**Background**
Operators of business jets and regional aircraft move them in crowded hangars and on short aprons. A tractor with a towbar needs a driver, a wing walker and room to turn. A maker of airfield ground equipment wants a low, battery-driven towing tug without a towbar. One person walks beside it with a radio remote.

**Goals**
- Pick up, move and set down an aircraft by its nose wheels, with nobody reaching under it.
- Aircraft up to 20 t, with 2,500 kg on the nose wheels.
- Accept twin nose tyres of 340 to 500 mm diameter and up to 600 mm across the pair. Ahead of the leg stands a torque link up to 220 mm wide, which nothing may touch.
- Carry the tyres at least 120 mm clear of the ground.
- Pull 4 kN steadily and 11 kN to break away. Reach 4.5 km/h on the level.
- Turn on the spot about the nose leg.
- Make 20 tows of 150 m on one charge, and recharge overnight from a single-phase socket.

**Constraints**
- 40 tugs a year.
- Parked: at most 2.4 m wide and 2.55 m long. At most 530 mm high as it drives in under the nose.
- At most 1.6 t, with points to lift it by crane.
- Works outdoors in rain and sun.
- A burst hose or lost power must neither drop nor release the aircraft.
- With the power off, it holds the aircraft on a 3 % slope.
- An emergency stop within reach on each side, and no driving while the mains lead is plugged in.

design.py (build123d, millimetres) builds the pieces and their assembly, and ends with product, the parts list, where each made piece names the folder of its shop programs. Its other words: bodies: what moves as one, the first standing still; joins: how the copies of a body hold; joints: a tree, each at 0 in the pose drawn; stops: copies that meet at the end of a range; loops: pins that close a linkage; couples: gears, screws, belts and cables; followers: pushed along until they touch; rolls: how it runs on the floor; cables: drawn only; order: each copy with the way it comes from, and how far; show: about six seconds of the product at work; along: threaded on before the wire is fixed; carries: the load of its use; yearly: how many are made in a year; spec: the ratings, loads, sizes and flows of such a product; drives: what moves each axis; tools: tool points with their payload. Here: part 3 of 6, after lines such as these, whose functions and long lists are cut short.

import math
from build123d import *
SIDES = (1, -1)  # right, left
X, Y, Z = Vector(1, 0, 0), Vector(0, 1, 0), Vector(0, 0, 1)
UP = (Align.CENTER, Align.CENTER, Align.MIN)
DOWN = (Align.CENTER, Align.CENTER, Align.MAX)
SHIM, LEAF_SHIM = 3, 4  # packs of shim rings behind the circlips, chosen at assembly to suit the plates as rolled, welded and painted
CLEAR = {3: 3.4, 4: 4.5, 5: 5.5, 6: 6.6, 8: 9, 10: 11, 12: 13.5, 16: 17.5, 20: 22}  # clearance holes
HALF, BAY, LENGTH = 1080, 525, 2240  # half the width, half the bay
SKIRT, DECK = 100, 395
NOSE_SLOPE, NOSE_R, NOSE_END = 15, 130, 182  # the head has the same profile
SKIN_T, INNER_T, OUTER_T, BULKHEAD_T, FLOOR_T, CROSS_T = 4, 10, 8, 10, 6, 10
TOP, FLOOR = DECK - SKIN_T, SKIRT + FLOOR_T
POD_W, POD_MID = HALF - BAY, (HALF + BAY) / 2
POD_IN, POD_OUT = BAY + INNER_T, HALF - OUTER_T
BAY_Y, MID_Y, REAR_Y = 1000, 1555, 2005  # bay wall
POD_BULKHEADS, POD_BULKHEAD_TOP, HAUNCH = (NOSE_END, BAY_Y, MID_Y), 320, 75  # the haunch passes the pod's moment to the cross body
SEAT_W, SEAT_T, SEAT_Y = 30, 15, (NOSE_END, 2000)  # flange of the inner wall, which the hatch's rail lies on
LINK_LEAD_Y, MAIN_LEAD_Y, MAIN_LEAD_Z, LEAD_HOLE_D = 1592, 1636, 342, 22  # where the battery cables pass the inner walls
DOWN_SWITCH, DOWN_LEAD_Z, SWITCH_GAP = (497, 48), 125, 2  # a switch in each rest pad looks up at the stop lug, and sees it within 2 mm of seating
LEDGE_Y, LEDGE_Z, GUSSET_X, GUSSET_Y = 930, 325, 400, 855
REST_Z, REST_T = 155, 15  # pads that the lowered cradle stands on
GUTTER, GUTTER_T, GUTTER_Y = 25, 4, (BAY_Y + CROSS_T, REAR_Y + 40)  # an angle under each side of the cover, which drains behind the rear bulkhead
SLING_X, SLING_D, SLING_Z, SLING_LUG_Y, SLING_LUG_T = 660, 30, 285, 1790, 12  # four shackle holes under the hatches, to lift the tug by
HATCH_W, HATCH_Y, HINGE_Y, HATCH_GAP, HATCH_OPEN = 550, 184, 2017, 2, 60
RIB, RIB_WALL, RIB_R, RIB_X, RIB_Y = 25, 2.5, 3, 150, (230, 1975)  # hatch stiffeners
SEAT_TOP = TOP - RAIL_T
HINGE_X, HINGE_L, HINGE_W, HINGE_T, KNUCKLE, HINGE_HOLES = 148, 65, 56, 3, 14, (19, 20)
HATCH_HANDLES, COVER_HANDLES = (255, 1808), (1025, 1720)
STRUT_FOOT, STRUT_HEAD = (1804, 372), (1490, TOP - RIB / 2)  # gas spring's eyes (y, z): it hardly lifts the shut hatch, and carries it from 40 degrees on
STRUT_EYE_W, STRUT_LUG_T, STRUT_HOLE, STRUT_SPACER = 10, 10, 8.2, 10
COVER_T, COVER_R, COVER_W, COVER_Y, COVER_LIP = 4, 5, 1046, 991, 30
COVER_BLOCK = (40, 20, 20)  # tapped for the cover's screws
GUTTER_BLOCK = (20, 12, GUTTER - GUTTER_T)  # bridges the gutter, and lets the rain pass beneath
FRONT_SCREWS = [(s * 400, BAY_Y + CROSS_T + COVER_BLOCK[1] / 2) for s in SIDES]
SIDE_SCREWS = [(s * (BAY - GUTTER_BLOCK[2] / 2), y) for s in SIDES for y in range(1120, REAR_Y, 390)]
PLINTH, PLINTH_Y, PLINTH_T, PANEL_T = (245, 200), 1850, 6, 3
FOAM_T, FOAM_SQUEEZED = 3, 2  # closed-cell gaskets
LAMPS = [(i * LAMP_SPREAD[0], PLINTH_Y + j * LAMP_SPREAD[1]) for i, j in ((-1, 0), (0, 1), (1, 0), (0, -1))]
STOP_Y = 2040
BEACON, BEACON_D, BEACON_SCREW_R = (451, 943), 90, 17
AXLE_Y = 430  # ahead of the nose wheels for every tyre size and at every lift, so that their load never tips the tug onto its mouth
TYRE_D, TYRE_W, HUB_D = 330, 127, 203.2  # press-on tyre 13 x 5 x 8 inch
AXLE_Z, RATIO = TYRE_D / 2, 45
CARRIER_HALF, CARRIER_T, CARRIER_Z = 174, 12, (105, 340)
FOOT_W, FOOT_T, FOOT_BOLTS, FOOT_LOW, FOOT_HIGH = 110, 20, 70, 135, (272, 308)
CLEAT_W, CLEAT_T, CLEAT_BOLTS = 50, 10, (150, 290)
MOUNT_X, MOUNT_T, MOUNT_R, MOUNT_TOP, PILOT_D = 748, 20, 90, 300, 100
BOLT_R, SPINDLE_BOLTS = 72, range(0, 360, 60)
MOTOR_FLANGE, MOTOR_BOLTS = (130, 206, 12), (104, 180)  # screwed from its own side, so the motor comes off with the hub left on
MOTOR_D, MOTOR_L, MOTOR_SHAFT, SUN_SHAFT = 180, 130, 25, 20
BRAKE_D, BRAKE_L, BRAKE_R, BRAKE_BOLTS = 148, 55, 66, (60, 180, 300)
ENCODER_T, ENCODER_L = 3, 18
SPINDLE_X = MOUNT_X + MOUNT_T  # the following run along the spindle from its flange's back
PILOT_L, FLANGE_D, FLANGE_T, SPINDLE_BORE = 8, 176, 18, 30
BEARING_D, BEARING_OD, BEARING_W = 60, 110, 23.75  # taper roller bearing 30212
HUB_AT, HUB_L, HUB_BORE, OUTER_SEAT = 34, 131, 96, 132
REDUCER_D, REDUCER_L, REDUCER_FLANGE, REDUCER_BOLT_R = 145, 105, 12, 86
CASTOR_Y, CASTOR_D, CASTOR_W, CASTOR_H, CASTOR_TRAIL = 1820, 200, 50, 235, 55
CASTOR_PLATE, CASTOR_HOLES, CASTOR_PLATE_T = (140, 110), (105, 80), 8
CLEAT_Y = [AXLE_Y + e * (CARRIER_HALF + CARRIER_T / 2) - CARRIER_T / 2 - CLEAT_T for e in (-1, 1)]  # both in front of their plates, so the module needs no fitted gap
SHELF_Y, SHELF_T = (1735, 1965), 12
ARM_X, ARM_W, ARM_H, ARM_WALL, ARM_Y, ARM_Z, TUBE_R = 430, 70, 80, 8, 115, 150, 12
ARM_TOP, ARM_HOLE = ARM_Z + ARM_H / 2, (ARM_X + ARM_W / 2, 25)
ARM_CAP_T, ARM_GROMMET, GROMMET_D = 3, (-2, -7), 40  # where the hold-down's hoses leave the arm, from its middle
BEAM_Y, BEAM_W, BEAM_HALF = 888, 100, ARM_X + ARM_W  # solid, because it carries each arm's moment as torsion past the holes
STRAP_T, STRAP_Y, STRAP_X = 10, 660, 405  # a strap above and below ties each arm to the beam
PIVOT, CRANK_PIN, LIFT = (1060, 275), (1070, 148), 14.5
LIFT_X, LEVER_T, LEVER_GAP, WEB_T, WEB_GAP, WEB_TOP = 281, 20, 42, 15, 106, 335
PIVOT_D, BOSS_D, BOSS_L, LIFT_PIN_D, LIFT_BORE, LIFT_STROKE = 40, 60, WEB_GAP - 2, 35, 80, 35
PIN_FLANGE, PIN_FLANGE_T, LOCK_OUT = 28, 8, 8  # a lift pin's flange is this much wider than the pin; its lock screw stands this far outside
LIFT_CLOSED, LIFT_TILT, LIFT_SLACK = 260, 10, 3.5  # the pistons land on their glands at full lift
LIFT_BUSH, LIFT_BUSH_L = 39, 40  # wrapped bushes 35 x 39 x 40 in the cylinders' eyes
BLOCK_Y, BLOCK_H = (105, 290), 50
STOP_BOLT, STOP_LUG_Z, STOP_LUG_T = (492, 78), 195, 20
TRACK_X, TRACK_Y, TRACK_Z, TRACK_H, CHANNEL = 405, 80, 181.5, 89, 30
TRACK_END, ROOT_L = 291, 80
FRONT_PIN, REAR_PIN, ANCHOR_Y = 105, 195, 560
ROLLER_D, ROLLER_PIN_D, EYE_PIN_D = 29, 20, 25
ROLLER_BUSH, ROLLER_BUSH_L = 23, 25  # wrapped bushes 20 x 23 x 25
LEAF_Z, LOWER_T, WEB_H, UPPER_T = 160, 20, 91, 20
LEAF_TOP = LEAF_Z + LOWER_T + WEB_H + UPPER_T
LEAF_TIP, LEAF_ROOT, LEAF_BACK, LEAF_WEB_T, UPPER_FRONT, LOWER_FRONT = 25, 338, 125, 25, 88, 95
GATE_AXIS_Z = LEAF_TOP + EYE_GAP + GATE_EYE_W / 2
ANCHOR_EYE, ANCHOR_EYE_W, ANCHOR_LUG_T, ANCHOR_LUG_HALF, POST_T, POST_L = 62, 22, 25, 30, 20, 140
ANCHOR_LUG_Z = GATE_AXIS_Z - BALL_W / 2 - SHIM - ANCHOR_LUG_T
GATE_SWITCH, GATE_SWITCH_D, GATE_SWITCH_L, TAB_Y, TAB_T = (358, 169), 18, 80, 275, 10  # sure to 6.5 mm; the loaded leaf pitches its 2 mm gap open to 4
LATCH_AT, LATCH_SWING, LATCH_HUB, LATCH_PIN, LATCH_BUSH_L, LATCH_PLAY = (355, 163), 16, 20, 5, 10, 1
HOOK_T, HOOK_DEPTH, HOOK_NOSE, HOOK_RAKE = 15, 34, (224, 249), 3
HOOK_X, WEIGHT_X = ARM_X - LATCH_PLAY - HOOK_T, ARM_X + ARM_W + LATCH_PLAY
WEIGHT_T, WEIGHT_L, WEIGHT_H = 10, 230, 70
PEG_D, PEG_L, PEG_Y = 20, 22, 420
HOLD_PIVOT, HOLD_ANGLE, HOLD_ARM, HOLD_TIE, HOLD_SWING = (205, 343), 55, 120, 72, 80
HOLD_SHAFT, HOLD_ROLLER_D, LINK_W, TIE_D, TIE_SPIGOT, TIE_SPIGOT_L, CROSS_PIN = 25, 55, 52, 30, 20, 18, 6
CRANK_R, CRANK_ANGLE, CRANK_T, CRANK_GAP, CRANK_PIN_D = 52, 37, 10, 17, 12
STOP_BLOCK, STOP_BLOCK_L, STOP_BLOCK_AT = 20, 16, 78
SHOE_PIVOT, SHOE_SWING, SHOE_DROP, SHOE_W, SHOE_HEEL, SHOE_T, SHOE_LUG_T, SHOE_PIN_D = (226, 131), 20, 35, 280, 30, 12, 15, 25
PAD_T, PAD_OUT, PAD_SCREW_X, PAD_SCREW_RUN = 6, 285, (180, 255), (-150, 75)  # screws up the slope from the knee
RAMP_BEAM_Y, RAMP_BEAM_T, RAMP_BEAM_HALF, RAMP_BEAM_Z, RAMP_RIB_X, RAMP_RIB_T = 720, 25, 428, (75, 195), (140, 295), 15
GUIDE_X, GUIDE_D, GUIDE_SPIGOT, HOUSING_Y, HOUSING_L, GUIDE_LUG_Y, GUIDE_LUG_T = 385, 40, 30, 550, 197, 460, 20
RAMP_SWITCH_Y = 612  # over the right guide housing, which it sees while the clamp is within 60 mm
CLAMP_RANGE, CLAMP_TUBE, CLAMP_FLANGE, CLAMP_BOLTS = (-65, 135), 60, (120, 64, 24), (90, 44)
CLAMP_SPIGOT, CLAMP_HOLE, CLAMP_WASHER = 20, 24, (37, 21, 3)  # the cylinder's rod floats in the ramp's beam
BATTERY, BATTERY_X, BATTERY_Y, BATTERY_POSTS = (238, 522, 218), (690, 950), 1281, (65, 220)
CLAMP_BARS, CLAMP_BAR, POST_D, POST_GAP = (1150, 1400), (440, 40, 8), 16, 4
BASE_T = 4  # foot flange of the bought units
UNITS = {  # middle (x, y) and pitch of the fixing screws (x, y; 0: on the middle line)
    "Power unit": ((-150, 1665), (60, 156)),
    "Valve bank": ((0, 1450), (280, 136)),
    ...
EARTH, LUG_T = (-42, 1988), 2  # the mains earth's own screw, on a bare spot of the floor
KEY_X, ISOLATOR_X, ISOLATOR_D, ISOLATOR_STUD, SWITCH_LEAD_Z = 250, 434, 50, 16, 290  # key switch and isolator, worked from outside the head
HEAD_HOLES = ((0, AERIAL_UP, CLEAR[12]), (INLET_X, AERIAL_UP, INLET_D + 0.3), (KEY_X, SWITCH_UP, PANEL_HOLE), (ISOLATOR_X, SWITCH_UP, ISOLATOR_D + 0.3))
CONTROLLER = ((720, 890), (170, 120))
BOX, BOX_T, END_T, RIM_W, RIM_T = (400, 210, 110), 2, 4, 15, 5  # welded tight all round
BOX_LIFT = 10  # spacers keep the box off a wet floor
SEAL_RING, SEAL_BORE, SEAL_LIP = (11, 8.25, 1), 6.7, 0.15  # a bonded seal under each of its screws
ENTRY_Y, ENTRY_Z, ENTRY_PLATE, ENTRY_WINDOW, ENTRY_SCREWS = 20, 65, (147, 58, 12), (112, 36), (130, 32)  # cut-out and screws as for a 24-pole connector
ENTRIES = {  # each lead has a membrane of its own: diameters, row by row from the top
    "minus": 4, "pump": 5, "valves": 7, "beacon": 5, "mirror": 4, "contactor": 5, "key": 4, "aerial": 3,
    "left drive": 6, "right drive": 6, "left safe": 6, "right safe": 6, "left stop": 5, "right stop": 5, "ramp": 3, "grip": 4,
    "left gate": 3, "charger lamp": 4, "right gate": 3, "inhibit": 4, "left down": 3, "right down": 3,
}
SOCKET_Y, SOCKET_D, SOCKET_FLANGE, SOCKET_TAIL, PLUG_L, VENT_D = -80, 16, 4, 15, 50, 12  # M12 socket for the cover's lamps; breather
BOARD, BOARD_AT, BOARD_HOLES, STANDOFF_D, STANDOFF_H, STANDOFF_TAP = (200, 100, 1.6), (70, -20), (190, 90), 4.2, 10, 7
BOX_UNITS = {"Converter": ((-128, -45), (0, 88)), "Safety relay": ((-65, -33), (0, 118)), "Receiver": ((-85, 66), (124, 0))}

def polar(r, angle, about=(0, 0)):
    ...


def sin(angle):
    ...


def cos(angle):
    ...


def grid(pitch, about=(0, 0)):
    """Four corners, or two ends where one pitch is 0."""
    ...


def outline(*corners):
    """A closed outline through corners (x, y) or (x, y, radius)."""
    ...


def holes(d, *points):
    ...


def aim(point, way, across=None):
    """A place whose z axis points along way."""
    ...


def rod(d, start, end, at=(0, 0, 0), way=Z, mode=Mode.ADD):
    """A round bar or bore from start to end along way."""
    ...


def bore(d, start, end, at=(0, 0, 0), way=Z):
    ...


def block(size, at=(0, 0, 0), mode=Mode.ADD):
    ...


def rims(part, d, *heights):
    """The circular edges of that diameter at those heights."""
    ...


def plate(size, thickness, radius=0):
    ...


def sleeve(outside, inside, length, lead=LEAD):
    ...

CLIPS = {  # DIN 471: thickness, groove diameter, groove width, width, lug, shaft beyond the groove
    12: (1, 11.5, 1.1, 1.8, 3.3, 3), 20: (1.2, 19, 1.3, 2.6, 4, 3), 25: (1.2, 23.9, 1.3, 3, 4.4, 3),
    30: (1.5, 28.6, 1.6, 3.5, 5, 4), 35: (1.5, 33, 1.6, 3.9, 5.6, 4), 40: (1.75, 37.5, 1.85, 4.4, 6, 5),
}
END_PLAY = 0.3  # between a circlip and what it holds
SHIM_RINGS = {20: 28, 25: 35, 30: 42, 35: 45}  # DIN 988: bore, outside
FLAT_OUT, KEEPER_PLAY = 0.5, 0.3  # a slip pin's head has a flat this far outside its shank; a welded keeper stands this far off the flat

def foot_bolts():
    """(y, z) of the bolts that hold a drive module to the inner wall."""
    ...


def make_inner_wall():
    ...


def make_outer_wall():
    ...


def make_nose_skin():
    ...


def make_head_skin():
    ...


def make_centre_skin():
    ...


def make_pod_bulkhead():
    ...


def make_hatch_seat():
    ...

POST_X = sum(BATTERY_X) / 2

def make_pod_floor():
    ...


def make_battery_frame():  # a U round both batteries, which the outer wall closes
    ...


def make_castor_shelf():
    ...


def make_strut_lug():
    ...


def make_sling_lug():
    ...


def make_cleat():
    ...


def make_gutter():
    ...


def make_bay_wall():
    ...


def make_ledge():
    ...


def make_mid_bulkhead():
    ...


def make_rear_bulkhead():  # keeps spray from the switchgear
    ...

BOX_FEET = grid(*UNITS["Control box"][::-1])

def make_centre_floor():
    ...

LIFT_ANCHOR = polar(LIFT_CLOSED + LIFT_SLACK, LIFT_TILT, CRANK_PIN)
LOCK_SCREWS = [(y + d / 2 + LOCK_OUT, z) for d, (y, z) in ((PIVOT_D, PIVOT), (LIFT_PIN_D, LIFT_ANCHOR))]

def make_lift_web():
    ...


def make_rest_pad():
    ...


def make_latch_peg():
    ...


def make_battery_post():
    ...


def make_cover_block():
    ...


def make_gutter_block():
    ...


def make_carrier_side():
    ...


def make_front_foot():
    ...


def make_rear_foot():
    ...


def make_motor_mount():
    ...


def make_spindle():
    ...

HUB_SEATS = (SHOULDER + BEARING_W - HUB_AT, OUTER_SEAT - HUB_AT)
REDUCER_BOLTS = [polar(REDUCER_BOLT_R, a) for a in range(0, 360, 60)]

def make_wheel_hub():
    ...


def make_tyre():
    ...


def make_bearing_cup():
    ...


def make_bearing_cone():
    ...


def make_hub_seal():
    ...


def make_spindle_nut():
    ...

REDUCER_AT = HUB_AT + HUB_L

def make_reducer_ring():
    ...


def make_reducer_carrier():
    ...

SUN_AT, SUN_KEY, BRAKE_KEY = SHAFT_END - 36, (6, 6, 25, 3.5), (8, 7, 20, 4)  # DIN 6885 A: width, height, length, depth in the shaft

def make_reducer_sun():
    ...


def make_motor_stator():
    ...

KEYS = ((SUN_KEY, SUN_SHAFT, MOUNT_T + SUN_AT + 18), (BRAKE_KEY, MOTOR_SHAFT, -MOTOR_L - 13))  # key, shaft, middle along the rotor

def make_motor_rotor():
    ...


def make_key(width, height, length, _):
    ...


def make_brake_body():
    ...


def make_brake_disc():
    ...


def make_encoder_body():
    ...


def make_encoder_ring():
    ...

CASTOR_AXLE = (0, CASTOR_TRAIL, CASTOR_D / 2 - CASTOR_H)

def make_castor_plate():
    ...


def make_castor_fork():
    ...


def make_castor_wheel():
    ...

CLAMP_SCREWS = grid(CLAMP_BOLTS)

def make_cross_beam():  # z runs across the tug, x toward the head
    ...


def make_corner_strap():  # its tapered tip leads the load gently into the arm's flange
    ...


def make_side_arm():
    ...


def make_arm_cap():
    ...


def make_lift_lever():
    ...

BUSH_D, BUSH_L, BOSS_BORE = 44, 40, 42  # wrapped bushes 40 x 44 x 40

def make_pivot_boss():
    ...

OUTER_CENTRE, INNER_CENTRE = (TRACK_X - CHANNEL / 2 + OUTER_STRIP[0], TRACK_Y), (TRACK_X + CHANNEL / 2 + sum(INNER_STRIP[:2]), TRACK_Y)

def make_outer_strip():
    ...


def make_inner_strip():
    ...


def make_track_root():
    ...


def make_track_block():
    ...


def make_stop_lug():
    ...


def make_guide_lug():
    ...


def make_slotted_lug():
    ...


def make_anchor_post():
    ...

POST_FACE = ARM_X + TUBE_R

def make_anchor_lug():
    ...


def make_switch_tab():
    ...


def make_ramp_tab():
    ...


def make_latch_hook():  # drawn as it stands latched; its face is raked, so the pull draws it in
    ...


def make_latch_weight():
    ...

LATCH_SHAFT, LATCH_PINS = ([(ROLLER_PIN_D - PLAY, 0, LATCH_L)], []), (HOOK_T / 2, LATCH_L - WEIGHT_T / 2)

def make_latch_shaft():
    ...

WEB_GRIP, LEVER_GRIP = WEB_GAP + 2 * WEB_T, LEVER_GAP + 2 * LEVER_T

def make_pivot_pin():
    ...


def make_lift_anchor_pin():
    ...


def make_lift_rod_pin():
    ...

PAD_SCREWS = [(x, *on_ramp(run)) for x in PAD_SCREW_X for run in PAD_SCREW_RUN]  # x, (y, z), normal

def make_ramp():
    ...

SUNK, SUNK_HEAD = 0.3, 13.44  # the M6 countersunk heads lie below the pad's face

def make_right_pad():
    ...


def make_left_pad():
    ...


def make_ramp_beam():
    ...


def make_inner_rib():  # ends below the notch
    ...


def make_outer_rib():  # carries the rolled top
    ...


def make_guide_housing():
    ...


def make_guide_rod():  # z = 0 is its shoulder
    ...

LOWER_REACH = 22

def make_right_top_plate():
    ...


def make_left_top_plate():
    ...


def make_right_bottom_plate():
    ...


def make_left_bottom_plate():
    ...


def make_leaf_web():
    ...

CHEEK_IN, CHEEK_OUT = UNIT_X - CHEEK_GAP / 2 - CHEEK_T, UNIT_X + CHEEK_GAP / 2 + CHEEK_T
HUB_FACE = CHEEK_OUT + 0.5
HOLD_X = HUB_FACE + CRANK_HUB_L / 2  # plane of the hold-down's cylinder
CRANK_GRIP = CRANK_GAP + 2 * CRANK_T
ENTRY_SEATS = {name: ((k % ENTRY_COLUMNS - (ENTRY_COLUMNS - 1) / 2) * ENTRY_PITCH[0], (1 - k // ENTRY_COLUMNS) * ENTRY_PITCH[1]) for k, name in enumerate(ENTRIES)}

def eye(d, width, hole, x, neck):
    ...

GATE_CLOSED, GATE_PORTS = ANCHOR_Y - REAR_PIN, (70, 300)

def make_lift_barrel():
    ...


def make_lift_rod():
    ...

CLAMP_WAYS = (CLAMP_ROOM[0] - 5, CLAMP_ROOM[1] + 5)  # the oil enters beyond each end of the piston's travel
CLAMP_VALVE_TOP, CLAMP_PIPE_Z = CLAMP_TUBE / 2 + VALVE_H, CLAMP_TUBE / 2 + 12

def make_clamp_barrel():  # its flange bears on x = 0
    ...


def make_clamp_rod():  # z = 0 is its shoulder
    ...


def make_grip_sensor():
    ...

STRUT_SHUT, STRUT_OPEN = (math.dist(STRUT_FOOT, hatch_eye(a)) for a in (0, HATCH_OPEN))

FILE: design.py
def make_strut_tube():
    with BuildPart() as part:
        eye(16, STRUT_EYE_W, 8.1, 0, 24)
        rod(22, 22, STRUT_SHUT - 50, way=X)
        bore(18, 35, 50 + STRUT_OPEN - STRUT_SHUT, way=X)
        bore(10.1, 40, STRUT_SHUT, way=X)
    return part.part


def make_strut_rod():
    with BuildPart() as part:
        rod(17.9, 40, 50, way=X)
        rod(10, 40, STRUT_SHUT - 12, way=X)
        eye(16, STRUT_EYE_W, 8.1, STRUT_SHUT, -20)
    return part.part


# Bought units

def foot_flange(pitch, screw=6, margin=9):
    with BuildSketch() as flange:
        RectangleRounded(max(pitch[0], 24) + 2 * margin, max(pitch[1], 24) + 2 * margin, 5)
        holes(CLEAR[screw], *grid(pitch))
    extrude(flange.sketch, amount=BASE_T)


def studs(top, *points):
    for x, y in points:
        rod(16, top - 1, top + 6, (x, y, 0))
        rod(8, top, top + STUD_H, (x, y, 0))


STUD_H = 18
BATTERY_STUDS = [(s * BATTERY_POSTS[0], BATTERY_POSTS[1]) for s in SIDES]


def make_battery():
    with BuildPart() as battery:
        add(plate(BATTERY[:2], BATTERY[2], 10))
        studs(BATTERY[2], *BATTERY_STUDS)
    return battery.part


def make_power_unit():
    with BuildPart() as unit:
        foot_flange(UNITS["Power unit"][1])
        block((100, 130, 160), (0, 0, BASE_T))  # pump, filter and hand pump
        rod(170, -330, -50, (0, 0, 95), X)  # tank
        rod(36, 170, 200, (-270, 0, 0))
        rod(130, 50, 280, (0, 0, 95), X)  # motor
        block((90, 70, 40), (215, 0, 145))  # start relay
        studs(185, (240, -20), (240, 20))
        for x in (-25, 25):
            rod(24, 160, 176, (x, -30, 0))
    return unit.part


BANK = (320, 110, 100)


def make_valve_bank():
    with BuildPart() as bank:
        foot_flange(UNITS["Valve bank"][1])
        block(BANK)
        for x in (-78, -26, 26, 78):  # a 4/3 valve with two coils for each function
            block((46, 70, 50), (x, 0, BANK[2]))
            rod(42, -90, 90, (x, 0, BANK[2] + 26), Y)
        bore(18, -BANK[1] / 2, 16 - BANK[1] / 2, (-80, 0, 62), Y)  # M18 x 1.5, accumulator
    return bank.part


def make_accumulator():
    with BuildPart() as shell:
        rod(106, 25, 140)
        fillet(shell.edges().filter_by(GeomType.CIRCLE), 42)
        rod(36, 0, 30)
        rod(18, -13, 0)
        rod(24, 135, 155)
    return shell.part


def finned_case(pitch, size, fins):
    with BuildPart() as case:
        foot_flange(pitch)
        block(size)
        with Locations((0, 0, size[2] - 14)):
            with GridLocations(size[0] / (fins + 1), 1, fins, 1):
                Box(size[0] / (2 * fins + 2), size[1], 14, align=UP, mode=Mode.SUBTRACT)
    return case.part


def make_charger():
    return finned_case(UNITS["Charger"][1], (215, 128, 90), 11)


CONTROLLER_H, CONTROLLER_PLUG = 55, (60, 36, 22)
SUPPLY_STUDS, PHASE_STUDS = [(-50, 45), (50, 45)], [(x, -45) for x in (-36, 0, 36)]


def make_motor_controller():
    with BuildPart() as unit:
        foot_flange(CONTROLLER[1])
        block((145, 138, CONTROLLER_H))
        studs(CONTROLLER_H, *SUPPLY_STUDS, *PHASE_STUDS)
        block(CONTROLLER_PLUG, (0, 0, CONTROLLER_H))  # CAN, brake and encoder
    return unit.part


SWITCHGEAR = {  # size and studs
    "Main fuse": ((42, 88, 36), ((0, -30), (0, 30))),
    "Contactor": ((80, 86, 95), ((22, 0), (-22, 0))),
    "Minus bar": ((125, 34, 30), [(x, 0) for x in (-48, -16, 16, 48)]),
    "Branch fuses": ((88, 50, 34), [(x, 0) for x in (28, 0, -28)]),  # feed, charger, converter
}


def switchgear(name):
    size, points = SWITCHGEAR[name]
    with BuildPart() as unit:
        foot_flange(UNITS[name][1])
        block(size)
        studs(size[2], *points)
    return unit.part


def make_main_fuse():
    return switchgear("Main fuse")


def make_contactor():
    return switchgear("Contactor")


def make_minus_bar():
    return switchgear("Minus bar")


def make_branch_fuses():
    return switchgear("Branch fuses")


BOX_UNIT_SIZES = {"Converter": (70, 68, 42), "Safety relay": (45, 98, 60), "Receiver": (104, 60, 36)}


def box_unit(name):
    with BuildPart() as unit:
        foot_flange(BOX_UNITS[name][1], 4, 6)
        block(BOX_UNIT_SIZES[name])
    return unit.part


def make_converter():
    return box_unit("Converter")


def make_safety_relay():
    return box_unit("Safety relay")


def make_receiver():
    return box_unit("Receiver")


def hinge_leaf(way, knuckles):
    length = HINGE_L / 3
    with BuildPart() as leaf:
        with BuildSketch():
            with Locations((0, way * (HINGE_W / 4 + KNUCKLE / 4 + 0.2))):
                Rectangle(HINGE_L, (HINGE_W - KNUCKLE) / 2 - 0.4)
            with Locations(*[(k * length, way * KNUCKLE / 3) for k in knuckles]):
                Rectangle(length - 0.3, KNUCKLE / 2)
            holes(CLEAR[5], *[(s * HINGE_HOLES[1], way * HINGE_HOLES[0]) for s in SIDES])
        extrude(amount=HINGE_T)
        for k in knuckles:
            rod(KNUCKLE, 0.15 - length / 2, length / 2 - 0.15, (k * length, 0, KNUCKLE / 2), X)
        rod(6 if way > 0 else 6.1, -HINGE_L / 2, HINGE_L / 2, (0, 0, KNUCKLE / 2), X, Mode.ADD if way > 0 else Mode.SUBTRACT)
    return leaf.part


def make_fixed_hinge_leaf():
    return hinge_leaf(1, (-1, 1))


def make_moving_hinge_leaf():
    return hinge_leaf(-1, (0,))


def make_panel_body(collar, height, depth, d=22):
    """Body of a button, lamp or inlet that a ring nut holds."""
    with BuildPart() as body:
        rod(collar, 0, height)
        fillet(rims(body, collar, height), 1.2)
        rod(d, -depth, 0)
    return body.part


ISOLATOR_DEPTH, KEY_DEPTH = 50, 47


def make_isolator():
    with BuildPart() as isolator:
        add(make_panel_body(ISOLATOR_D + 16, 10, ISOLATOR_DEPTH, ISOLATOR_D))
        rod(34, 0, 16)
        block((12, 56, 16), (0, 0, 15))  # handle
        for s in SIDES:
            rod(8, 0, ISOLATOR_DEPTH + STUD_H, (s * ISOLATOR_STUD, 0, 0), -Z)
    return isolator.part


def make_key_switch():
    with BuildPart() as switch:
        add(make_panel_body(29.5, 11, KEY_DEPTH))
        block((2.5, 20, 22), (0, 0, 10))  # key
    return switch.part


def make_stop_head():
    with BuildPart() as head:
        rod(40, 9, 22)
        fillet(rims(head, 40, 22), 5)
        rod(27, 0, 9)
    return head.part


def make_panel_nut(d=22):
    return sleeve(d + 7, d, 6, 0.5)


def make_lamp_dome():
    with BuildPart() as dome:
        rod(50, 0, 30)
        fillet(rims(dome, 50, 30), 23)
    return dome.part


BEACON_BASE = 47


def make_beacon_base():
    with BuildPart() as base:
        rod(48, 0, 13)
        rod(BEACON_D + 2, 12, BEACON_BASE)
        chamfer(rims(base, BEACON_D + 2, 12), 4)
        for s in SIDES:
            bore(5, 0, 12, (s * BEACON_SCREW_R, 0, 0))
    return base.part


def make_beacon_lens():
    with BuildPart() as lens:
        rod(BEACON_D - 2, 0, 94)
        fillet(rims(lens, BEACON_D - 2, 94), 40)
        with Locations(*[(0, 0, z) for z in range(10, 56, 11)]):
            Torus(BEACON_D / 2 - 0.5, 1.5, mode=Mode.SUBTRACT)
    return lens.part


def make_aerial():
    with BuildPart() as puck:
        rod(50, 0, 16)
        fillet(rims(puck, 50, 16), 10)
        rod(12, -14, 0)
    return puck.part


SWITCH_L = 55


def make_proximity_switch(d=12, length=SWITCH_L):  # its sensing face lies on z = 0
    with BuildPart() as switch:
        rod(d, 0, length - 8)
        rod(d - 2, 0, length)
    return switch.part


def make_cable_entry():
    with BuildPart() as entry:
        with BuildSketch():
            RectangleRounded(*ENTRY_PLATE[:2], 8)
            holes(CLEAR[4], *grid(ENTRY_SCREWS))
            for name, seat in ENTRY_SEATS.items():
                holes(ENTRIES[name], seat)
        extrude(amount=ENTRY_PLATE[2])
    return entry.part


def make_lamp_socket():  # M12, A-coded
    with BuildPart() as shell:
        rod(20, 0, SOCKET_FLANGE)
        rod(SOCKET_D, -SOCKET_TAIL, 0)
        bore(12, -5, SOCKET_FLANGE)
    return shell.part


def make_lamp_plug():  # z = 0 bears on the socket
    with BuildPart() as shell:
        rod(12, -7, 0)
        rod(20, 0, PLUG_L)
        chamfer(rims(shell, 20, PLUG_L), 4)
    return shell.part


def make_breather():
    with BuildPart() as vent:
        add(hexagon(17, 6))
        rod(VENT_D, -8, 0)
        bore(5, -8, 3)  # closed by its membrane
    return vent.part


def make_grommet(panel):
    with BuildPart() as grommet:
        rod(GROMMET_D, 0, panel)
        for z in (-2.2, panel):
            rod(GROMMET_D + 8, z, z + 2.2)
        bore(32, -3, panel + 3)
    return grommet.part


def make_mains_gland():
    with BuildPart() as gland:
        add(hexagon(19, 3.5))
        rod(16, -8, 0)
        rod(15.2, 3, 6)
        rod(21.2, 5.5, 25)
        chamfer(rims(gland, 21.2, 25), 3)
        bore(8, -8, 25)
    return gland.part


def make_wall_grommet():
    with BuildPart() as grommet:
        rod(LEAD_HOLE_D, 0, INNER_T)
        rod(LEAD_HOLE_D + 2.5, -2.2, 0)  # this bead is pushed through
        rod(LEAD_HOLE_D + 8, INNER_T, INNER_T + 2.2)
        bore(LEAD_HOLE_D - 8, -3, INNER_T + 3)
    return grommet.part


# Standard parts

HEXAGONS = {4: (7, 2.8), 5: (8, 3.5), 8: (13, 5.3), 10: (16, 6.4), 12: (18, 7.5), 16: (24, 10), 20: (30, 12.5)}  # across flats, head height


def hexagon(across, height):
    with BuildPart() as part:
        with BuildSketch():
            RegularPolygon(across / 2, 6, major_radius=False)
        extrude(amount=height)
        with BuildSketch(Plane.XZ):
            add(outline((0, 0), (across, 0), (across, height - 0.29 * across), (across / 2, height), (0, height)))
        revolve(axis=Axis.Z, mode=Mode.INTERSECT)
    return part.part


def make_hex_bolt(d, length):
    with BuildPart() as bolt:
        add(hexagon(*HEXAGONS[d]))
        rod(d, -length, 0)
    return bolt.part

def socket(across, top, depth):
    with BuildSketch(Plane.XY.offset(top)) as key:
        RegularPolygon(across / 2, 6, major_radius=False)
    extrude(key.sketch, amount=-depth, mode=Mode.SUBTRACT)


def make_cap_screw(d, length):
    head, key = {3: (5.5, 2.5), 4: (7, 3), 5: (8.5, 4), 6: (10, 5), 8: (13, 6), 10: (16, 8), 12: (18, 10)}[d]
    with BuildPart() as screw:
        rod(head, 0, d)
        rod(d, -length, 0)
        socket(key, d, 0.55 * d)
    return screw.part


def make_button_screw(d, length):
    with BuildPart() as screw:
        rod(1.9 * d, 0, 0.55 * d)
        fillet(rims(screw, 1.9 * d, 0.55 * d), 0.45 * d)
        rod(d, -length, 0)
        socket(0.6 * d, 0.55 * d, 0.35 * d)
    return screw.part


def make_countersunk_screw(d, length):
    with BuildPart() as screw:
        Cone(d / 2, 1.12 * d, 0.62 * d, align=DOWN)
        rod(d, -length, 0)
        socket(d * 2 / 3, 0, 0.4 * d)
    return screw.part


def make_nut(d, height, across=None):
    with BuildPart() as nut:
        add(hexagon(across or HEXAGONS[d][0], height))
        bore(d, 0, height)
    return nut.part


def make_stud():
    with BuildPart() as part:
        rod(4, 0, 12)
    return part.part


def make_lock_nut(d):
    flats, collar, height = {5: (4.7, 7.5, 6.2), 8: (6.8, 12.2, 9.2)}[d]
    with BuildPart() as nut:
        add(hexagon(HEXAGONS[d][0], flats))
        rod(collar, flats - 1, height)
        bore(d, 0, height)
    return nut.part


def make_standoff():  # blind, so that it lets no water in; its head is clinched flush into the sheet
    length = BOX_T + STANDOFF_H
    with BuildPart() as standoff:
        rod(STANDOFF_D, 0, length)
        chamfer(rims(standoff, STANDOFF_D, length), 0.2)
        bore(3, 0, STANDOFF_TAP, (0, 0, length), -Z)
    return standoff.part


def make_seal_lip():
    inner, outer, t = SEAL_BORE / 2, SEAL_RING[1] / 2 - 0.01, SEAL_RING[2]
    lower = [(inner, 0.3 * t), *[(inner + k * (outer - inner), -SEAL_LIP) for k in (0.25, 0.5)], (outer, 0)]
    with BuildPart() as lip:
        with BuildSketch(Plane.XZ):
            add(outline(*lower, *[(r, t - z) for r, z in lower[::-1]]))
        revolve(axis=Axis.Z)
    return lip.part


def make_earth_lug():
    with BuildPart() as lug:
        with BuildSketch():
            Circle(6)
            Rectangle(20, 6, align=(Align.MIN, Align.CENTER))
            holes(6.4, (0, 0))
        extrude(amount=LUG_T)
    return lug.part


def make_ring(outside, inside, length):
    """A washer, spacer, wrapped bush or spring pin."""
    with BuildPart() as ring:
        rod(outside, 0, length)
        bore(inside, 0, length)
    return ring.part


SPRING_PIN_L, SPRING_PIN_WALL, SPRING_PIN_CHAMFER, SPRING_PIN_SLOT = 2 * LATCH_HUB, 1, 1, 0.6  # ISO 8752


def make_latch_pin():
    with BuildPart() as part:
        with Locations((0, 0, -SPRING_PIN_L / 2)):
            Cylinder(LATCH_PIN / 2, SPRING_PIN_L)
            chamfer(part.edges().filter_by(GeomType.CIRCLE), SPRING_PIN_CHAMFER, 0.5 * SPRING_PIN_WALL)
            Cylinder(LATCH_PIN / 2 - SPRING_PIN_WALL, SPRING_PIN_L, mode=Mode.SUBTRACT)
        with Locations((0, -LATCH_PIN / 2, -SPRING_PIN_L / 2)):
            Box(SPRING_PIN_SLOT, LATCH_PIN, SPRING_PIN_L, mode=Mode.SUBTRACT)
    return part.part


def make_shims(d, thickness=SHIM):
    return make_ring(SHIM_RINGS[d], d + 0.1, thickness)


def make_circlip(d):
    thickness, root, _, width, lug, _ = CLIPS[d]
    with BuildPart() as clip:
        with BuildSketch():
            with Locations((0, 0.2 * width)):
                Circle(root / 2 + 0.8 * width)
            Rectangle(3 * lug, root / 2 + lug - 0.5, align=(Align.CENTER, Align.MAX))
            Circle(root / 2 + lug, mode=Mode.INTERSECT)
            Circle(root / 2, mode=Mode.SUBTRACT)
            Rectangle(lug, d + lug, align=(Align.CENTER, Align.MAX), mode=Mode.SUBTRACT)
        extrude(amount=thickness)
    return clip.part


# Places; s is 1 on the right and -1 on the left

def upright(s, x, thickness, at=(0, 0), turn=0):
    """A plate drawn in (y, z), with its inboard face at x."""
    return Plane.YZ.offset(x if s > 0 else -x - thickness).location * Location(at, turn)


def level(s, z, thickness, at=(0, 0)):
    """A plate drawn in (x, y) for the right side, turned over for the left."""
    return Pos(s * at[0], at[1], z + (thickness if s < 0 else 0)) * Rot(0, 180 * (s < 0), 0)


def crosswise(s, y, thickness, at=(0, 0)):
    """A plate drawn in (x, z) for the right side, with its front face at y."""
    return aim((s * at[0], y + (thickness if s > 0 else 0), at[1]), Y * -s, X * s)


def outward(s, x, at, way=1):
    """A round piece at (y, z), whose z axis points outboard from x (inboard if way is -1)."""
    return aim((s * x, *at), X * s * way)


def on_axle(s, x, way=1):
    return aim((s * x, AXLE_Y, AXLE_Z), X * s * way, Z)


def round_axle(s, x, radius, angles, way=1):
    return [on_axle(s, x, way) * Pos(*polar(radius, a)) for a in angles]


def between(x, start, end):
    """A cylinder in the plane x, pointing from start to end (y, z)."""
    heading = Vector(0, end[0] - start[0], end[1] - start[1])
    return aim((x, *start), -X, heading)


def clips(s, x0, x1, at):
    """The two circlips of an axle."""
    return [outward(s, x0 - END_PLAY, at, -1), outward(s, x1 + END_PLAY, at)]


def keeper(d, size):
    """A keeper's place from that of its pin."""
    return aim((-d / 2 - FLAT_OUT - KEEPER_PLAY - size[0] / 2, -size[2] / 2, -size[1] / 2), Y)


def on_floor(name):
    return Pos(*UNITS[name][0], FLOOR)


def in_box(x, y, z=0):
    return on_floor("Control box") * Pos(x, y, BOX_LIFT + BOX_T + z)


def box_end(x, y=0, z=0):
    """A plate drawn in (y, z) of the control box, with its back at x."""
    return in_box(0, 0, -BOX_T) * Plane.YZ.offset(x).location * Pos(y, z)


def on_head(x, up):
    return Vector(x, LENGTH - up * sin(NOSE_SLOPE), SKIRT + up * cos(NOSE_SLOPE))


HOLD_TIP, HOLD_TIE_AT = polar(HOLD_ARM, HOLD_ANGLE, HOLD_PIVOT), polar(HOLD_TIE, HOLD_ANGLE, HOLD_PIVOT)
CRANK_AT = polar(CRANK_R, CRANK_ANGLE, HOLD_PIVOT)
STOP_AT = polar((LINK_W + STOP_BLOCK) / 2 + 0.2, HOLD_ANGLE + 90, polar(STOP_BLOCK_AT, HOLD_ANGLE, HOLD_PIVOT))
STRUT_X = RIB_X - RIB / 2 - STRUT_SPACER - 0.4 - STRUT_EYE_W / 2  # from the pod's middle
STRUT_LUG_X = STRUT_X - STRUT_EYE_W / 2 - 2 - STRUT_LUG_T
COVER_TOP = TOP + COVER_T
PANEL_Z = COVER_TOP + PLINTH_T + FOAM_SQUEEZED
RIM_Z = BOX[2] - BOX_T
LID_Z = RIM_Z + RIM_T + FOAM_SQUEEZED
BRAKE_X = MOUNT_X - MOTOR_L
HEAD_SLOPE = Vector(0, *polar(1, NOSE_SLOPE))
AERIAL_AT, INLET_AT, KEY_AT, ISOLATOR_AT = (on_head(x, up) for x, up, _ in HEAD_HOLES)
ACCUMULATOR_AT = (UNITS["Valve bank"][0][0] - 80, UNITS["Valve bank"][0][1] - BANK[1] / 2, FLOOR + 62)
DOWN_SWITCH_Z, RAMP_SWITCH_Z = STOP_LUG_Z - SWITCH_GAP, ARM_Z + BOSS_D / 2 + SWITCH_GAP
GRIP_AT = Vector(0, BEAM_Y + BEAM_W - CLAMP_WAYS[0], ARM_Z + CLAMP_VALVE_TOP)
GATE_SWITCH_Y = REAR_PIN + LOWER_REACH + SWITCH_GAP
STOP_BOLT_L = 60

if __name__ == "__main__":
    def each(piece, places):
        return [place * piece for place in places]

    ends = (-1, 1)
    hinges = [Pos(s * POD_MID + i * HINGE_X, HINGE_Y, DECK) for s in SIDES for i in SIDES]
    handles = [Pos(s * POD_MID, y, DECK) for s in SIDES for y in HATCH_HANDLES] + [Pos(0, y, COVER_TOP) for y in COVER_HANDLES]
    hold_places = [between(s * HOLD_X, SHOE_PIVOT, CRANK_AT) * Rot(180, 0, 0) for s in SIDES]
    lift_places = [between(s * LIFT_X, LIFT_ANCHOR, CRANK_PIN) for s in SIDES]
    gate_places = [aim((s * TRACK_X, ANCHOR_Y, GATE_AXIS_Z), Z * s, -Y) for s in SIDES]
    eye_places = [p * Pos(x, 0, 0) for p in gate_places for x in (GATE_CLOSED, 0)]
    roller_places = [Pos(s * TRACK_X, y, LEAF_Z + LOWER_T + 0.5) for s in SIDES for y in (FRONT_PIN, REAR_PIN)]
    latch_places = [aim((s * HOOK_X, *LATCH_AT), X * s, (0, *polar(1, LATCH_SWING))) for s in SIDES]
    lamp_socket = box_end(BOX[0] / 2, SOCKET_Y, ENTRY_Z)
    box_feet = [Pos(x, y, FLOOR + BOX_LIFT + BOX_T) for x, y in BOX_FEET]
    strut_places = [between(s * POD_MID + STRUT_X, STRUT_FOOT, STRUT_HEAD) for s in SIDES]
    rod_pin_places = [outward(s, LIFT_X + LEVER_GRIP / 2, CRANK_PIN, -1) for s in SIDES]
    shoe_pin_places = [outward(s, CHEEK_IN, SHOE_PIVOT) for s in SIDES]
    crank_pin_places = [aim((s * (HOLD_X + CRANK_GRIP / 2), *CRANK_AT), X * -s, (0, *polar(1, CRANK_ANGLE))) for s in SIDES]
    shaft_places = [aim((s * HUB_FACE, *HOLD_PIVOT), X * -s, (0, *polar(1, HOLD_ANGLE))) for s in SIDES]
    castors = [Pos(s * POD_MID, CASTOR_Y, CASTOR_H) for s in SIDES]
    stops = [Pos(s * POD_MID, STOP_Y, DECK) for s in SIDES]
    lamps = [Pos(x, y, PANEL_Z + PANEL_T) for x, y in LAMPS]
    flip = Rot(180, 0, 0)
    assembly = Compound(children=[
        *each(make_inner_wall(), [upright(s, BAY, INNER_T) for s in SIDES]),  # Inner wall
        *each(make_outer_wall(), [upright(s, POD_OUT, OUTER_T) for s in SIDES]),  # Outer wall
        *each(make_nose_skin(), [Pos(s * POD_MID, 0, 0) for s in SIDES]),  # Nose skin
        *each(make_head_skin(), [Pos(s * POD_MID, LENGTH, 0) * Rot(0, 0, 180) for s in SIDES]),  # Head skin
        Pos(0, LENGTH, 0) * Rot(0, 0, 180) * make_centre_skin(),  # Centre skin-1
        *each(make_pod_bulkhead(), [crosswise(s, y, BULKHEAD_T) for s in SIDES for y in POD_BULKHEADS]),  # Pod bulkhead
        *each(make_hatch_seat(), [aim((s * (POD_IN + SEAT_W / 2), SEAT_Y[0], SEAT_TOP - SEAT_T / 2), Y) for s in SIDES]),  # Hatch seat
        *each(make_pod_floor(), [level(s, SKIRT, FLOOR_T) for s in SIDES]),  # Pod floor
        *each(make_battery_frame(), [level(s, FLOOR, FLOOR_T) for s in SIDES]),  # Battery frame
        *each(make_castor_shelf(), [level(s, CASTOR_H, SHELF_T) for s in SIDES]),  # Castor shelf
        *each(make_strut_lug(), [upright(1, s * POD_MID + STRUT_LUG_X, STRUT_LUG_T, STRUT_FOOT) for s in SIDES]),  # Strut lug
        *each(make_sling_lug(), [upright(s, SLING_X - SLING_LUG_T / 2, SLING_LUG_T, (SLING_LUG_Y, SLING_Z)) for s in SIDES]),  # Sling lug
        *each(make_cleat(), [crosswise(s, y, CLEAT_T) for s in SIDES for y in CLEAT_Y]),  # Cleat
        crosswise(1, BAY_Y, CROSS_T) * make_bay_wall(),  # Bay wall-1
        Pos(0, 0, LEDGE_Z) * make_ledge(),  # Ledge-1
        crosswise(1, MID_Y, CROSS_T) * make_mid_bulkhead(),  # Mid bulkhead-1
        crosswise(1, REAR_Y, CROSS_T) * make_rear_bulkhead(),  # Rear bulkhead-1
        Pos(0, 0, SKIRT) * make_centre_floor(),  # Centre floor-1
        *each(make_gutter(), [aim((s * (BAY - GUTTER), GUTTER_Y[s > 0], TOP - GUTTER), Y * -s, X * s) for s in SIDES]),  # Gutter
        *each(make_cover_block(), [Pos(x, y, TOP - COVER_BLOCK[2]) for x, y in FRONT_SCREWS]),  # Cover block
        *each(make_gutter_block(), [aim((x - GUTTER_BLOCK[2] / 2, y, TOP - GUTTER_BLOCK[1] / 2), X) for x, y in SIDE_SCREWS]),  # Gutter block
        *each(make_lift_web(), [upright(s, x, WEB_T) for s in SIDES for x in (LIFT_X - WEB_GRIP / 2, LIFT_X + WEB_GAP / 2)]),  # Lift web
        *each(make_rest_pad(), [level(s, REST_Z, REST_T, STOP_BOLT) for s in SIDES]),  # Rest pad
        *each(make_latch_peg(), [outward(s, BAY, (PEG_Y, LATCH_AT[1] - LATCH_HUB - PEG_D / 2), -1) for s in SIDES]),  # Latch peg
        *each(make_battery_post(), [Pos(s * POST_X, y, SKIRT) for s in SIDES for y in CLAMP_BARS]),  # Battery post

        *each(make_carrier_side(), [crosswise(s, AXLE_Y + e * (CARRIER_HALF + CARRIER_T / 2) - CARRIER_T / 2, CARRIER_T) for s in SIDES for e in ends]),  # Carrier side
        *each(make_front_foot(), [upright(s, POD_IN, FOOT_T, (AXLE_Y - CARRIER_HALF - CARRIER_T / 2, 0)) for s in SIDES]),  # Front foot
        *each(make_rear_foot(), [upright(s, POD_IN, FOOT_T, (AXLE_Y + CARRIER_HALF + CARRIER_T / 2, 0)) for s in SIDES]),  # Rear foot
        *each(make_motor_mount(), [on_axle(s, MOUNT_X) for s in SIDES]),  # Motor mount
        *each(make_hex_bolt(16, 30), [outward(s, BAY, at, -1) for s in SIDES for at in foot_bolts()]),  # Foot bolt
        *each(make_hex_bolt(12, 25), [aim((s * (POD_OUT - CLEAT_W / 2), y, z), -Y) for s in SIDES for y in CLEAT_Y for z in CLEAT_BOLTS]),  # Cleat bolt
        *each(make_spindle(), [on_axle(s, SPINDLE_X) for s in SIDES]),  # Spindle
        *each(make_cap_screw(12, 35), [p for s in SIDES for p in round_axle(s, SPINDLE_X + FLANGE_T, BOLT_R, SPINDLE_BOLTS)]),  # Spindle screw
        *each(make_motor_stator(), [on_axle(s, MOUNT_X) for s in SIDES]),  # Motor stator
        *each(make_motor_rotor(), [on_axle(s, MOUNT_X) for s in SIDES]),  # Motor rotor
        *each(make_cap_screw(10, 30), [on_axle(s, MOUNT_X - MOTOR_FLANGE[2], -1) * Pos(x, y) for s in SIDES for x, y in grid(MOTOR_BOLTS)]),  # Motor screw
        *each(make_key(*SUN_KEY), [on_axle(s, MOUNT_X) * aim((SUN_SHAFT / 2 - SUN_KEY[3], 0, KEYS[0][2]), X, Z) for s in SIDES]),  # Sun key
        *each(make_key(*BRAKE_KEY), [on_axle(s, MOUNT_X) * aim((MOTOR_SHAFT / 2 - BRAKE_KEY[3], 0, KEYS[1][2]), X, Z) for s in SIDES]),  # Brake key
        *each(make_brake_body(), [on_axle(s, BRAKE_X, -1) for s in SIDES]),  # Brake body
        *each(make_brake_disc(), [on_axle(s, BRAKE_X, -1) for s in SIDES]),  # Brake disc
        *each(make_encoder_body(), [on_axle(s, BRAKE_X - BRAKE_L, -1) for s in SIDES]),  # Encoder body
        *each(make_encoder_ring(), [on_axle(s, BRAKE_X - BRAKE_L, -1) for s in SIDES]),  # Encoder ring
        *each(make_cap_screw(6, 70), [p for s in SIDES for p in round_axle(s, BRAKE_X - BRAKE_L - ENCODER_T, BRAKE_R, BRAKE_BOLTS, -1)]),  # Brake screw
        *each(make_wheel_hub(), [on_axle(s, SPINDLE_X + HUB_AT) for s in SIDES]),  # Wheel hub
        *each(make_tyre(), [on_axle(s, SPINDLE_X + HUB_AT + HUB_L - TYRE_W) for s in SIDES]),  # Tyre
        *each(make_hub_seal(), [on_axle(s, SPINDLE_X + HUB_AT) for s in SIDES]),  # Hub seal
        *each(make_bearing_cup(), [on_axle(s, SPINDLE_X + HUB_AT + z, e) for s in SIDES for z, e in zip(HUB_SEATS, ends)]),  # Bearing cup
        *each(make_bearing_cone(), [on_axle(s, SPINDLE_X + HUB_AT + z, e) for s in SIDES for z, e in zip(HUB_SEATS, ends)]),  # Bearing cone
        *each(make_spindle_nut(), [on_axle(s, SPINDLE_X + OUTER_SEAT + BEARING_W) for s in SIDES]),  # Spindle nut
        *each(make_reducer_ring(), [on_axle(s, SPINDLE_X + REDUCER_AT) for s in SIDES]),  # Reducer ring
        *each(make_reducer_carrier(), [on_axle(s, SPINDLE_X + REDUCER_AT) for s in SIDES]),  # Reducer carrier
        *each(make_reducer_sun(), [on_axle(s, SPINDLE_X + SUN_AT) for s in SIDES]),  # Reducer sun
        *each(make_cap_screw(10, 30), [on_axle(s, SPINDLE_X + REDUCER_AT + REDUCER_FLANGE) * Pos(x, y) for s in SIDES for x, y in REDUCER_BOLTS]),  # Reducer screw
        *each(make_castor_plate(), castors),  # Castor plate
        *each(make_castor_fork(), castors),  # Castor fork
        *each(make_castor_wheel(), [p * aim(CASTOR_AXLE, X) for p in castors]),  # Castor wheel
        *each(make_cap_screw(10, 20), [p * Pos(x, y, -CASTOR_PLATE_T) * flip for p in castors for x, y in grid(CASTOR_HOLES)]),  # Castor screw

        aim((0, BEAM_Y + BEAM_W / 2, ARM_Z), X) * make_cross_beam(),  # Cross beam-1
        *each(make_side_arm(), [aim((s * (ARM_X + ARM_W / 2), ARM_Y, ARM_Z), Y) for s in SIDES]),  # Side arm
        *each(make_corner_strap(), [level(s, z, STRAP_T) for s in SIDES for z in (ARM_TOP - ARM_H - STRAP_T, ARM_TOP)]),  # Corner strap
        *each(make_arm_cap(), [crosswise(s, ARM_Y - ARM_CAP_T, ARM_CAP_T, (ARM_X + ARM_W / 2, ARM_Z)) for s in SIDES]),  # Arm cap
        *each(make_grommet(ARM_CAP_T), [aim((s * (ARM_X + ARM_W / 2 + ARM_GROMMET[0]), ARM_Y, ARM_Z + ARM_GROMMET[1]), -Y) for s in SIDES]),  # Arm grommet
        *each(make_lift_lever(), [upright(s, x, LEVER_T) for s in SIDES for x in (LIFT_X - LEVER_GRIP / 2, LIFT_X + LEVER_GAP / 2)]),  # Lift lever
        *each(make_pivot_boss(), [outward(s, LIFT_X - BOSS_L / 2, PIVOT) for s in SIDES]),  # Pivot boss
        *each(make_track_block(), [aim((s * (ARM_X + ARM_W / 2), BLOCK_Y[0], ARM_TOP + BLOCK_H / 2), Y) for s in SIDES]),  # Track block
        *each(make_inner_strip(), [level(s, TRACK_Z, TRACK_H, INNER_CENTRE) for s in SIDES]),  # Inner strip
        *each(make_outer_strip(), [level(s, TRACK_Z, TRACK_H, OUTER_CENTRE) for s in SIDES]),  # Outer strip
        *each(make_track_root(), [Pos(s * TRACK_X, TRACK_END - ROOT_L / 2, TRACK_Z) for s in SIDES]),  # Track root
        *each(make_stop_lug(), [level(s, STOP_LUG_Z, STOP_LUG_T, STOP_BOLT) for s in SIDES]),  # Stop lug
        crosswise(1, GUIDE_LUG_Y, GUIDE_LUG_T, (GUIDE_X, ARM_Z)) * make_guide_lug(),  # Guide lug-1
        crosswise(-1, GUIDE_LUG_Y, GUIDE_LUG_T, (GUIDE_X, ARM_Z)) * make_slotted_lug(),  # Slotted lug-1
        *each(make_anchor_post(), [upright(s, POST_FACE, POST_T, (ANCHOR_Y, ARM_TOP)) for s in SIDES]),  # Anchor post
        *each(make_anchor_lug(), [level(s, ANCHOR_LUG_Z, ANCHOR_LUG_T, (TRACK_X, ANCHOR_Y)) for s in SIDES]),  # Anchor lug
        *each(make_switch_tab(), [crosswise(s, TAB_Y, TAB_T, GATE_SWITCH) for s in SIDES]),  # Switch tab
        Pos(GUIDE_X, RAMP_SWITCH_Y, ARM_TOP) * make_ramp_tab(),  # Ramp tab-1
        *each(make_hex_bolt(20, STOP_BOLT_L), [Pos(s * STOP_BOLT[0], STOP_BOLT[1], REST_Z + REST_T + STOP_BOLT_L) for s in SIDES]),  # Stop bolt
        *each(make_nut(20, 10), [Pos(s * STOP_BOLT[0], STOP_BOLT[1], STOP_LUG_Z + STOP_LUG_T) for s in SIDES]),  # Stop nut
        *each(make_ring(BUSH_D, PIVOT_D, BUSH_L), [outward(s, LIFT_X + e * BOSS_L / 2, PIVOT, -e) for s in SIDES for e in ends]),  # Pivot bush
        *each(make_pivot_pin(), [outward(s, LIFT_X + WEB_GRIP / 2, PIVOT, -1) for s in SIDES]),  # Pivot pin
        *each(make_lift_barrel(), lift_places),  # Lift barrel
        *each(make_lift_rod(), [p * Pos(LIFT_SLACK, 0, 0) for p in lift_places]),  # Lift rod
        *each(make_ring(LIFT_BUSH, LIFT_PIN_D, LIFT_BUSH_L), [outward(s, LIFT_X + e * BOSS_L / 2, LIFT_ANCHOR, -e) for s in SIDES for e in ends]),  # Barrel bush
        *each(make_ring(LIFT_BUSH, LIFT_PIN_D, LIFT_BUSH_L), [outward(s, LIFT_X - LIFT_BUSH_L / 2, CRANK_PIN) for s in SIDES]),  # Rod bush
        *each(make_lift_anchor_pin(), [outward(s, LIFT_X + WEB_GRIP / 2, LIFT_ANCHOR, -1) for s in SIDES]),  # Lift anchor pin
        *each(make_cap_screw(6, 20), [outward(s, LIFT_X + WEB_GRIP / 2 + PIN_FLANGE_T, at) for s in SIDES for at in LOCK_SCREWS]),  # Lock screw
        *each(make_lift_rod_pin(), rod_pin_places),  # Lift rod pin
        *each(make_shims(LIFT_PIN_D), [outward(s, LIFT_X - LEVER_GRIP / 2, CRANK_PIN, -1) for s in SIDES]),  # Lift shim
        *each(make_circlip(LIFT_PIN_D), [outward(s, LIFT_X - LEVER_GRIP / 2 - SHIM - END_PLAY, CRANK_PIN, -1) for s in SIDES]),  # Lift rod circlip
        *each(make_proximity_switch(GATE_SWITCH_D, GATE_SWITCH_L), [aim((s * GATE_SWITCH[0], GATE_SWITCH_Y, GATE_SWITCH[1]), Y) for s in SIDES]),  # Gate switch
        *each(make_nut(GATE_SWITCH_D, 4, 24), [aim((s * GATE_SWITCH[0], TAB_Y + TAB_T, GATE_SWITCH[1]), Y) for s in SIDES]),  # Gate switch nut
        *each(make_proximity_switch(), [Pos(s * DOWN_SWITCH[0], DOWN_SWITCH[1], DOWN_SWITCH_Z) * flip for s in SIDES]),  # Lift switch
        Pos(GUIDE_X, RAMP_SWITCH_Y, RAMP_SWITCH_Z) * make_proximity_switch(),  # Ramp switch-1
        *each(make_nut(12, 6), [Pos(s * DOWN_SWITCH[0], DOWN_SWITCH[1], REST_Z) * flip for s in SIDES] + [Pos(GUIDE_X, RAMP_SWITCH_Y, ARM_TOP + TAB_T)]),  # Switch nut
        *each(make_ring(ROLLER_BUSH, ROLLER_PIN_D, LATCH_BUSH_L), [outward(s, ARM_HOLE[0] + e * ARM_W / 2, LATCH_AT, -e) for s in SIDES for e in ends]),  # Latch bush
        *each(make_latch_shaft(), latch_places),  # Latch shaft
        *each(make_latch_hook(), [upright(s, HOOK_X, HOOK_T, LATCH_AT, LATCH_SWING) for s in SIDES]),  # Latch hook
        *each(make_latch_weight(), [upright(s, WEIGHT_X, WEIGHT_T, LATCH_AT) for s in SIDES]),  # Latch weight
        *each(make_latch_pin(), [p * aim((0, SPRING_PIN_L / 2, z), Y) for p in latch_places for z in LATCH_PINS]),  # Latch pin

        Pos(0, 0, 0) * make_ramp(),  # Ramp-1
        Pos(0, 0, 0) * make_right_pad(),  # Right pad-1
        Pos(0, 0, 0) * make_left_pad(),  # Left pad-1

        *each(make_countersunk_screw(6, 12), [aim(Vector(s * x, *p) + Vector(0, *n) * (PAD_T - SUNK), (0, *n)) for s in SIDES for x, p, n in PAD_SCREWS]),  # Pad screw
        crosswise(1, RAMP_BEAM_Y, RAMP_BEAM_T) * make_ramp_beam(),  # Ramp beam-1
        *each(make_inner_rib(), [upright(s, RAMP_RIB_X[0], RAMP_RIB_T) for s in SIDES]),  # Inner rib
        *each(make_outer_rib(), [upright(s, RAMP_RIB_X[1], RAMP_RIB_T) for s in SIDES]),  # Outer rib
        *each(make_guide_housing(), [aim((s * GUIDE_X, HOUSING_Y, ARM_Z), Y) for s in SIDES]),  # Guide housing
        *each(make_ring(BUSH_D, GUIDE_D, BUSH_L), [aim((s * GUIDE_X, y, ARM_Z), Y) for s in SIDES for y in (HOUSING_Y, HOUSING_Y + HOUSING_L - BUSH_L)]),  # Guide bush
        *each(make_guide_rod(), [aim((s * GUIDE_X, GUIDE_LUG_Y + GUIDE_LUG_T, ARM_Z), -Y) for s in SIDES]),  # Guide rod
        *each(make_shims(GUIDE_SPIGOT), [aim((s * GUIDE_X, GUIDE_LUG_Y, ARM_Z), -Y) for s in SIDES]),  # Guide shim
        *each(make_circlip(GUIDE_SPIGOT), [aim((s * GUIDE_X, GUIDE_LUG_Y - SHIM - END_PLAY, ARM_Z), -Y) for s in SIDES]),  # Guide circlip
        aim((0, BEAM_Y + BEAM_W, ARM_Z), Z, -Y) * make_clamp_barrel(),  # Clamp barrel-1
        aim((0, RAMP_BEAM_Y + RAMP_BEAM_T, ARM_Z), Y) * make_clamp_rod(),  # Clamp rod-1
        aim((0, RAMP_BEAM_Y, ARM_Z), -Y) * make_ring(*CLAMP_WASHER),  # Clamp washer-1
        aim((0, RAMP_BEAM_Y - CLAMP_WASHER[2] - END_PLAY, ARM_Z), -Y) * make_circlip(CLAMP_SPIGOT),  # Clamp circlip-1
        *each(make_cap_screw(8, 40), [aim((x, BEAM_Y + BEAM_W + CLAMP_FLANGE[2], ARM_Z + z), Y) for x, z in CLAMP_SCREWS]),  # Clamp screw
        Pos(GRIP_AT) * make_grip_sensor(),  # Grip sensor-1

        level(1, LEAF_TOP - UPPER_T, UPPER_T) * make_right_top_plate(),  # Right top plate-1
        level(-1, LEAF_TOP - UPPER_T, UPPER_T) * make_left_top_plate(),  # Left top plate-1
        level(1, LEAF_Z, LOWER_T) * make_right_bottom_plate(),  # Right bottom plate-1
        level(-1, LEAF_Z, LOWER_T) * make_left_bottom_plate(),  # Left bottom plate-1
        *each(make_leaf_web(), [crosswise(s, LEAF_BACK - LEAF_WEB_T, LEAF_WEB_T, ((LEAF_TIP + LEAF_ROOT) / 2, LEAF_Z + LOWER_T + WEB_H / 2)) for s in SIDES]),  # Leaf web
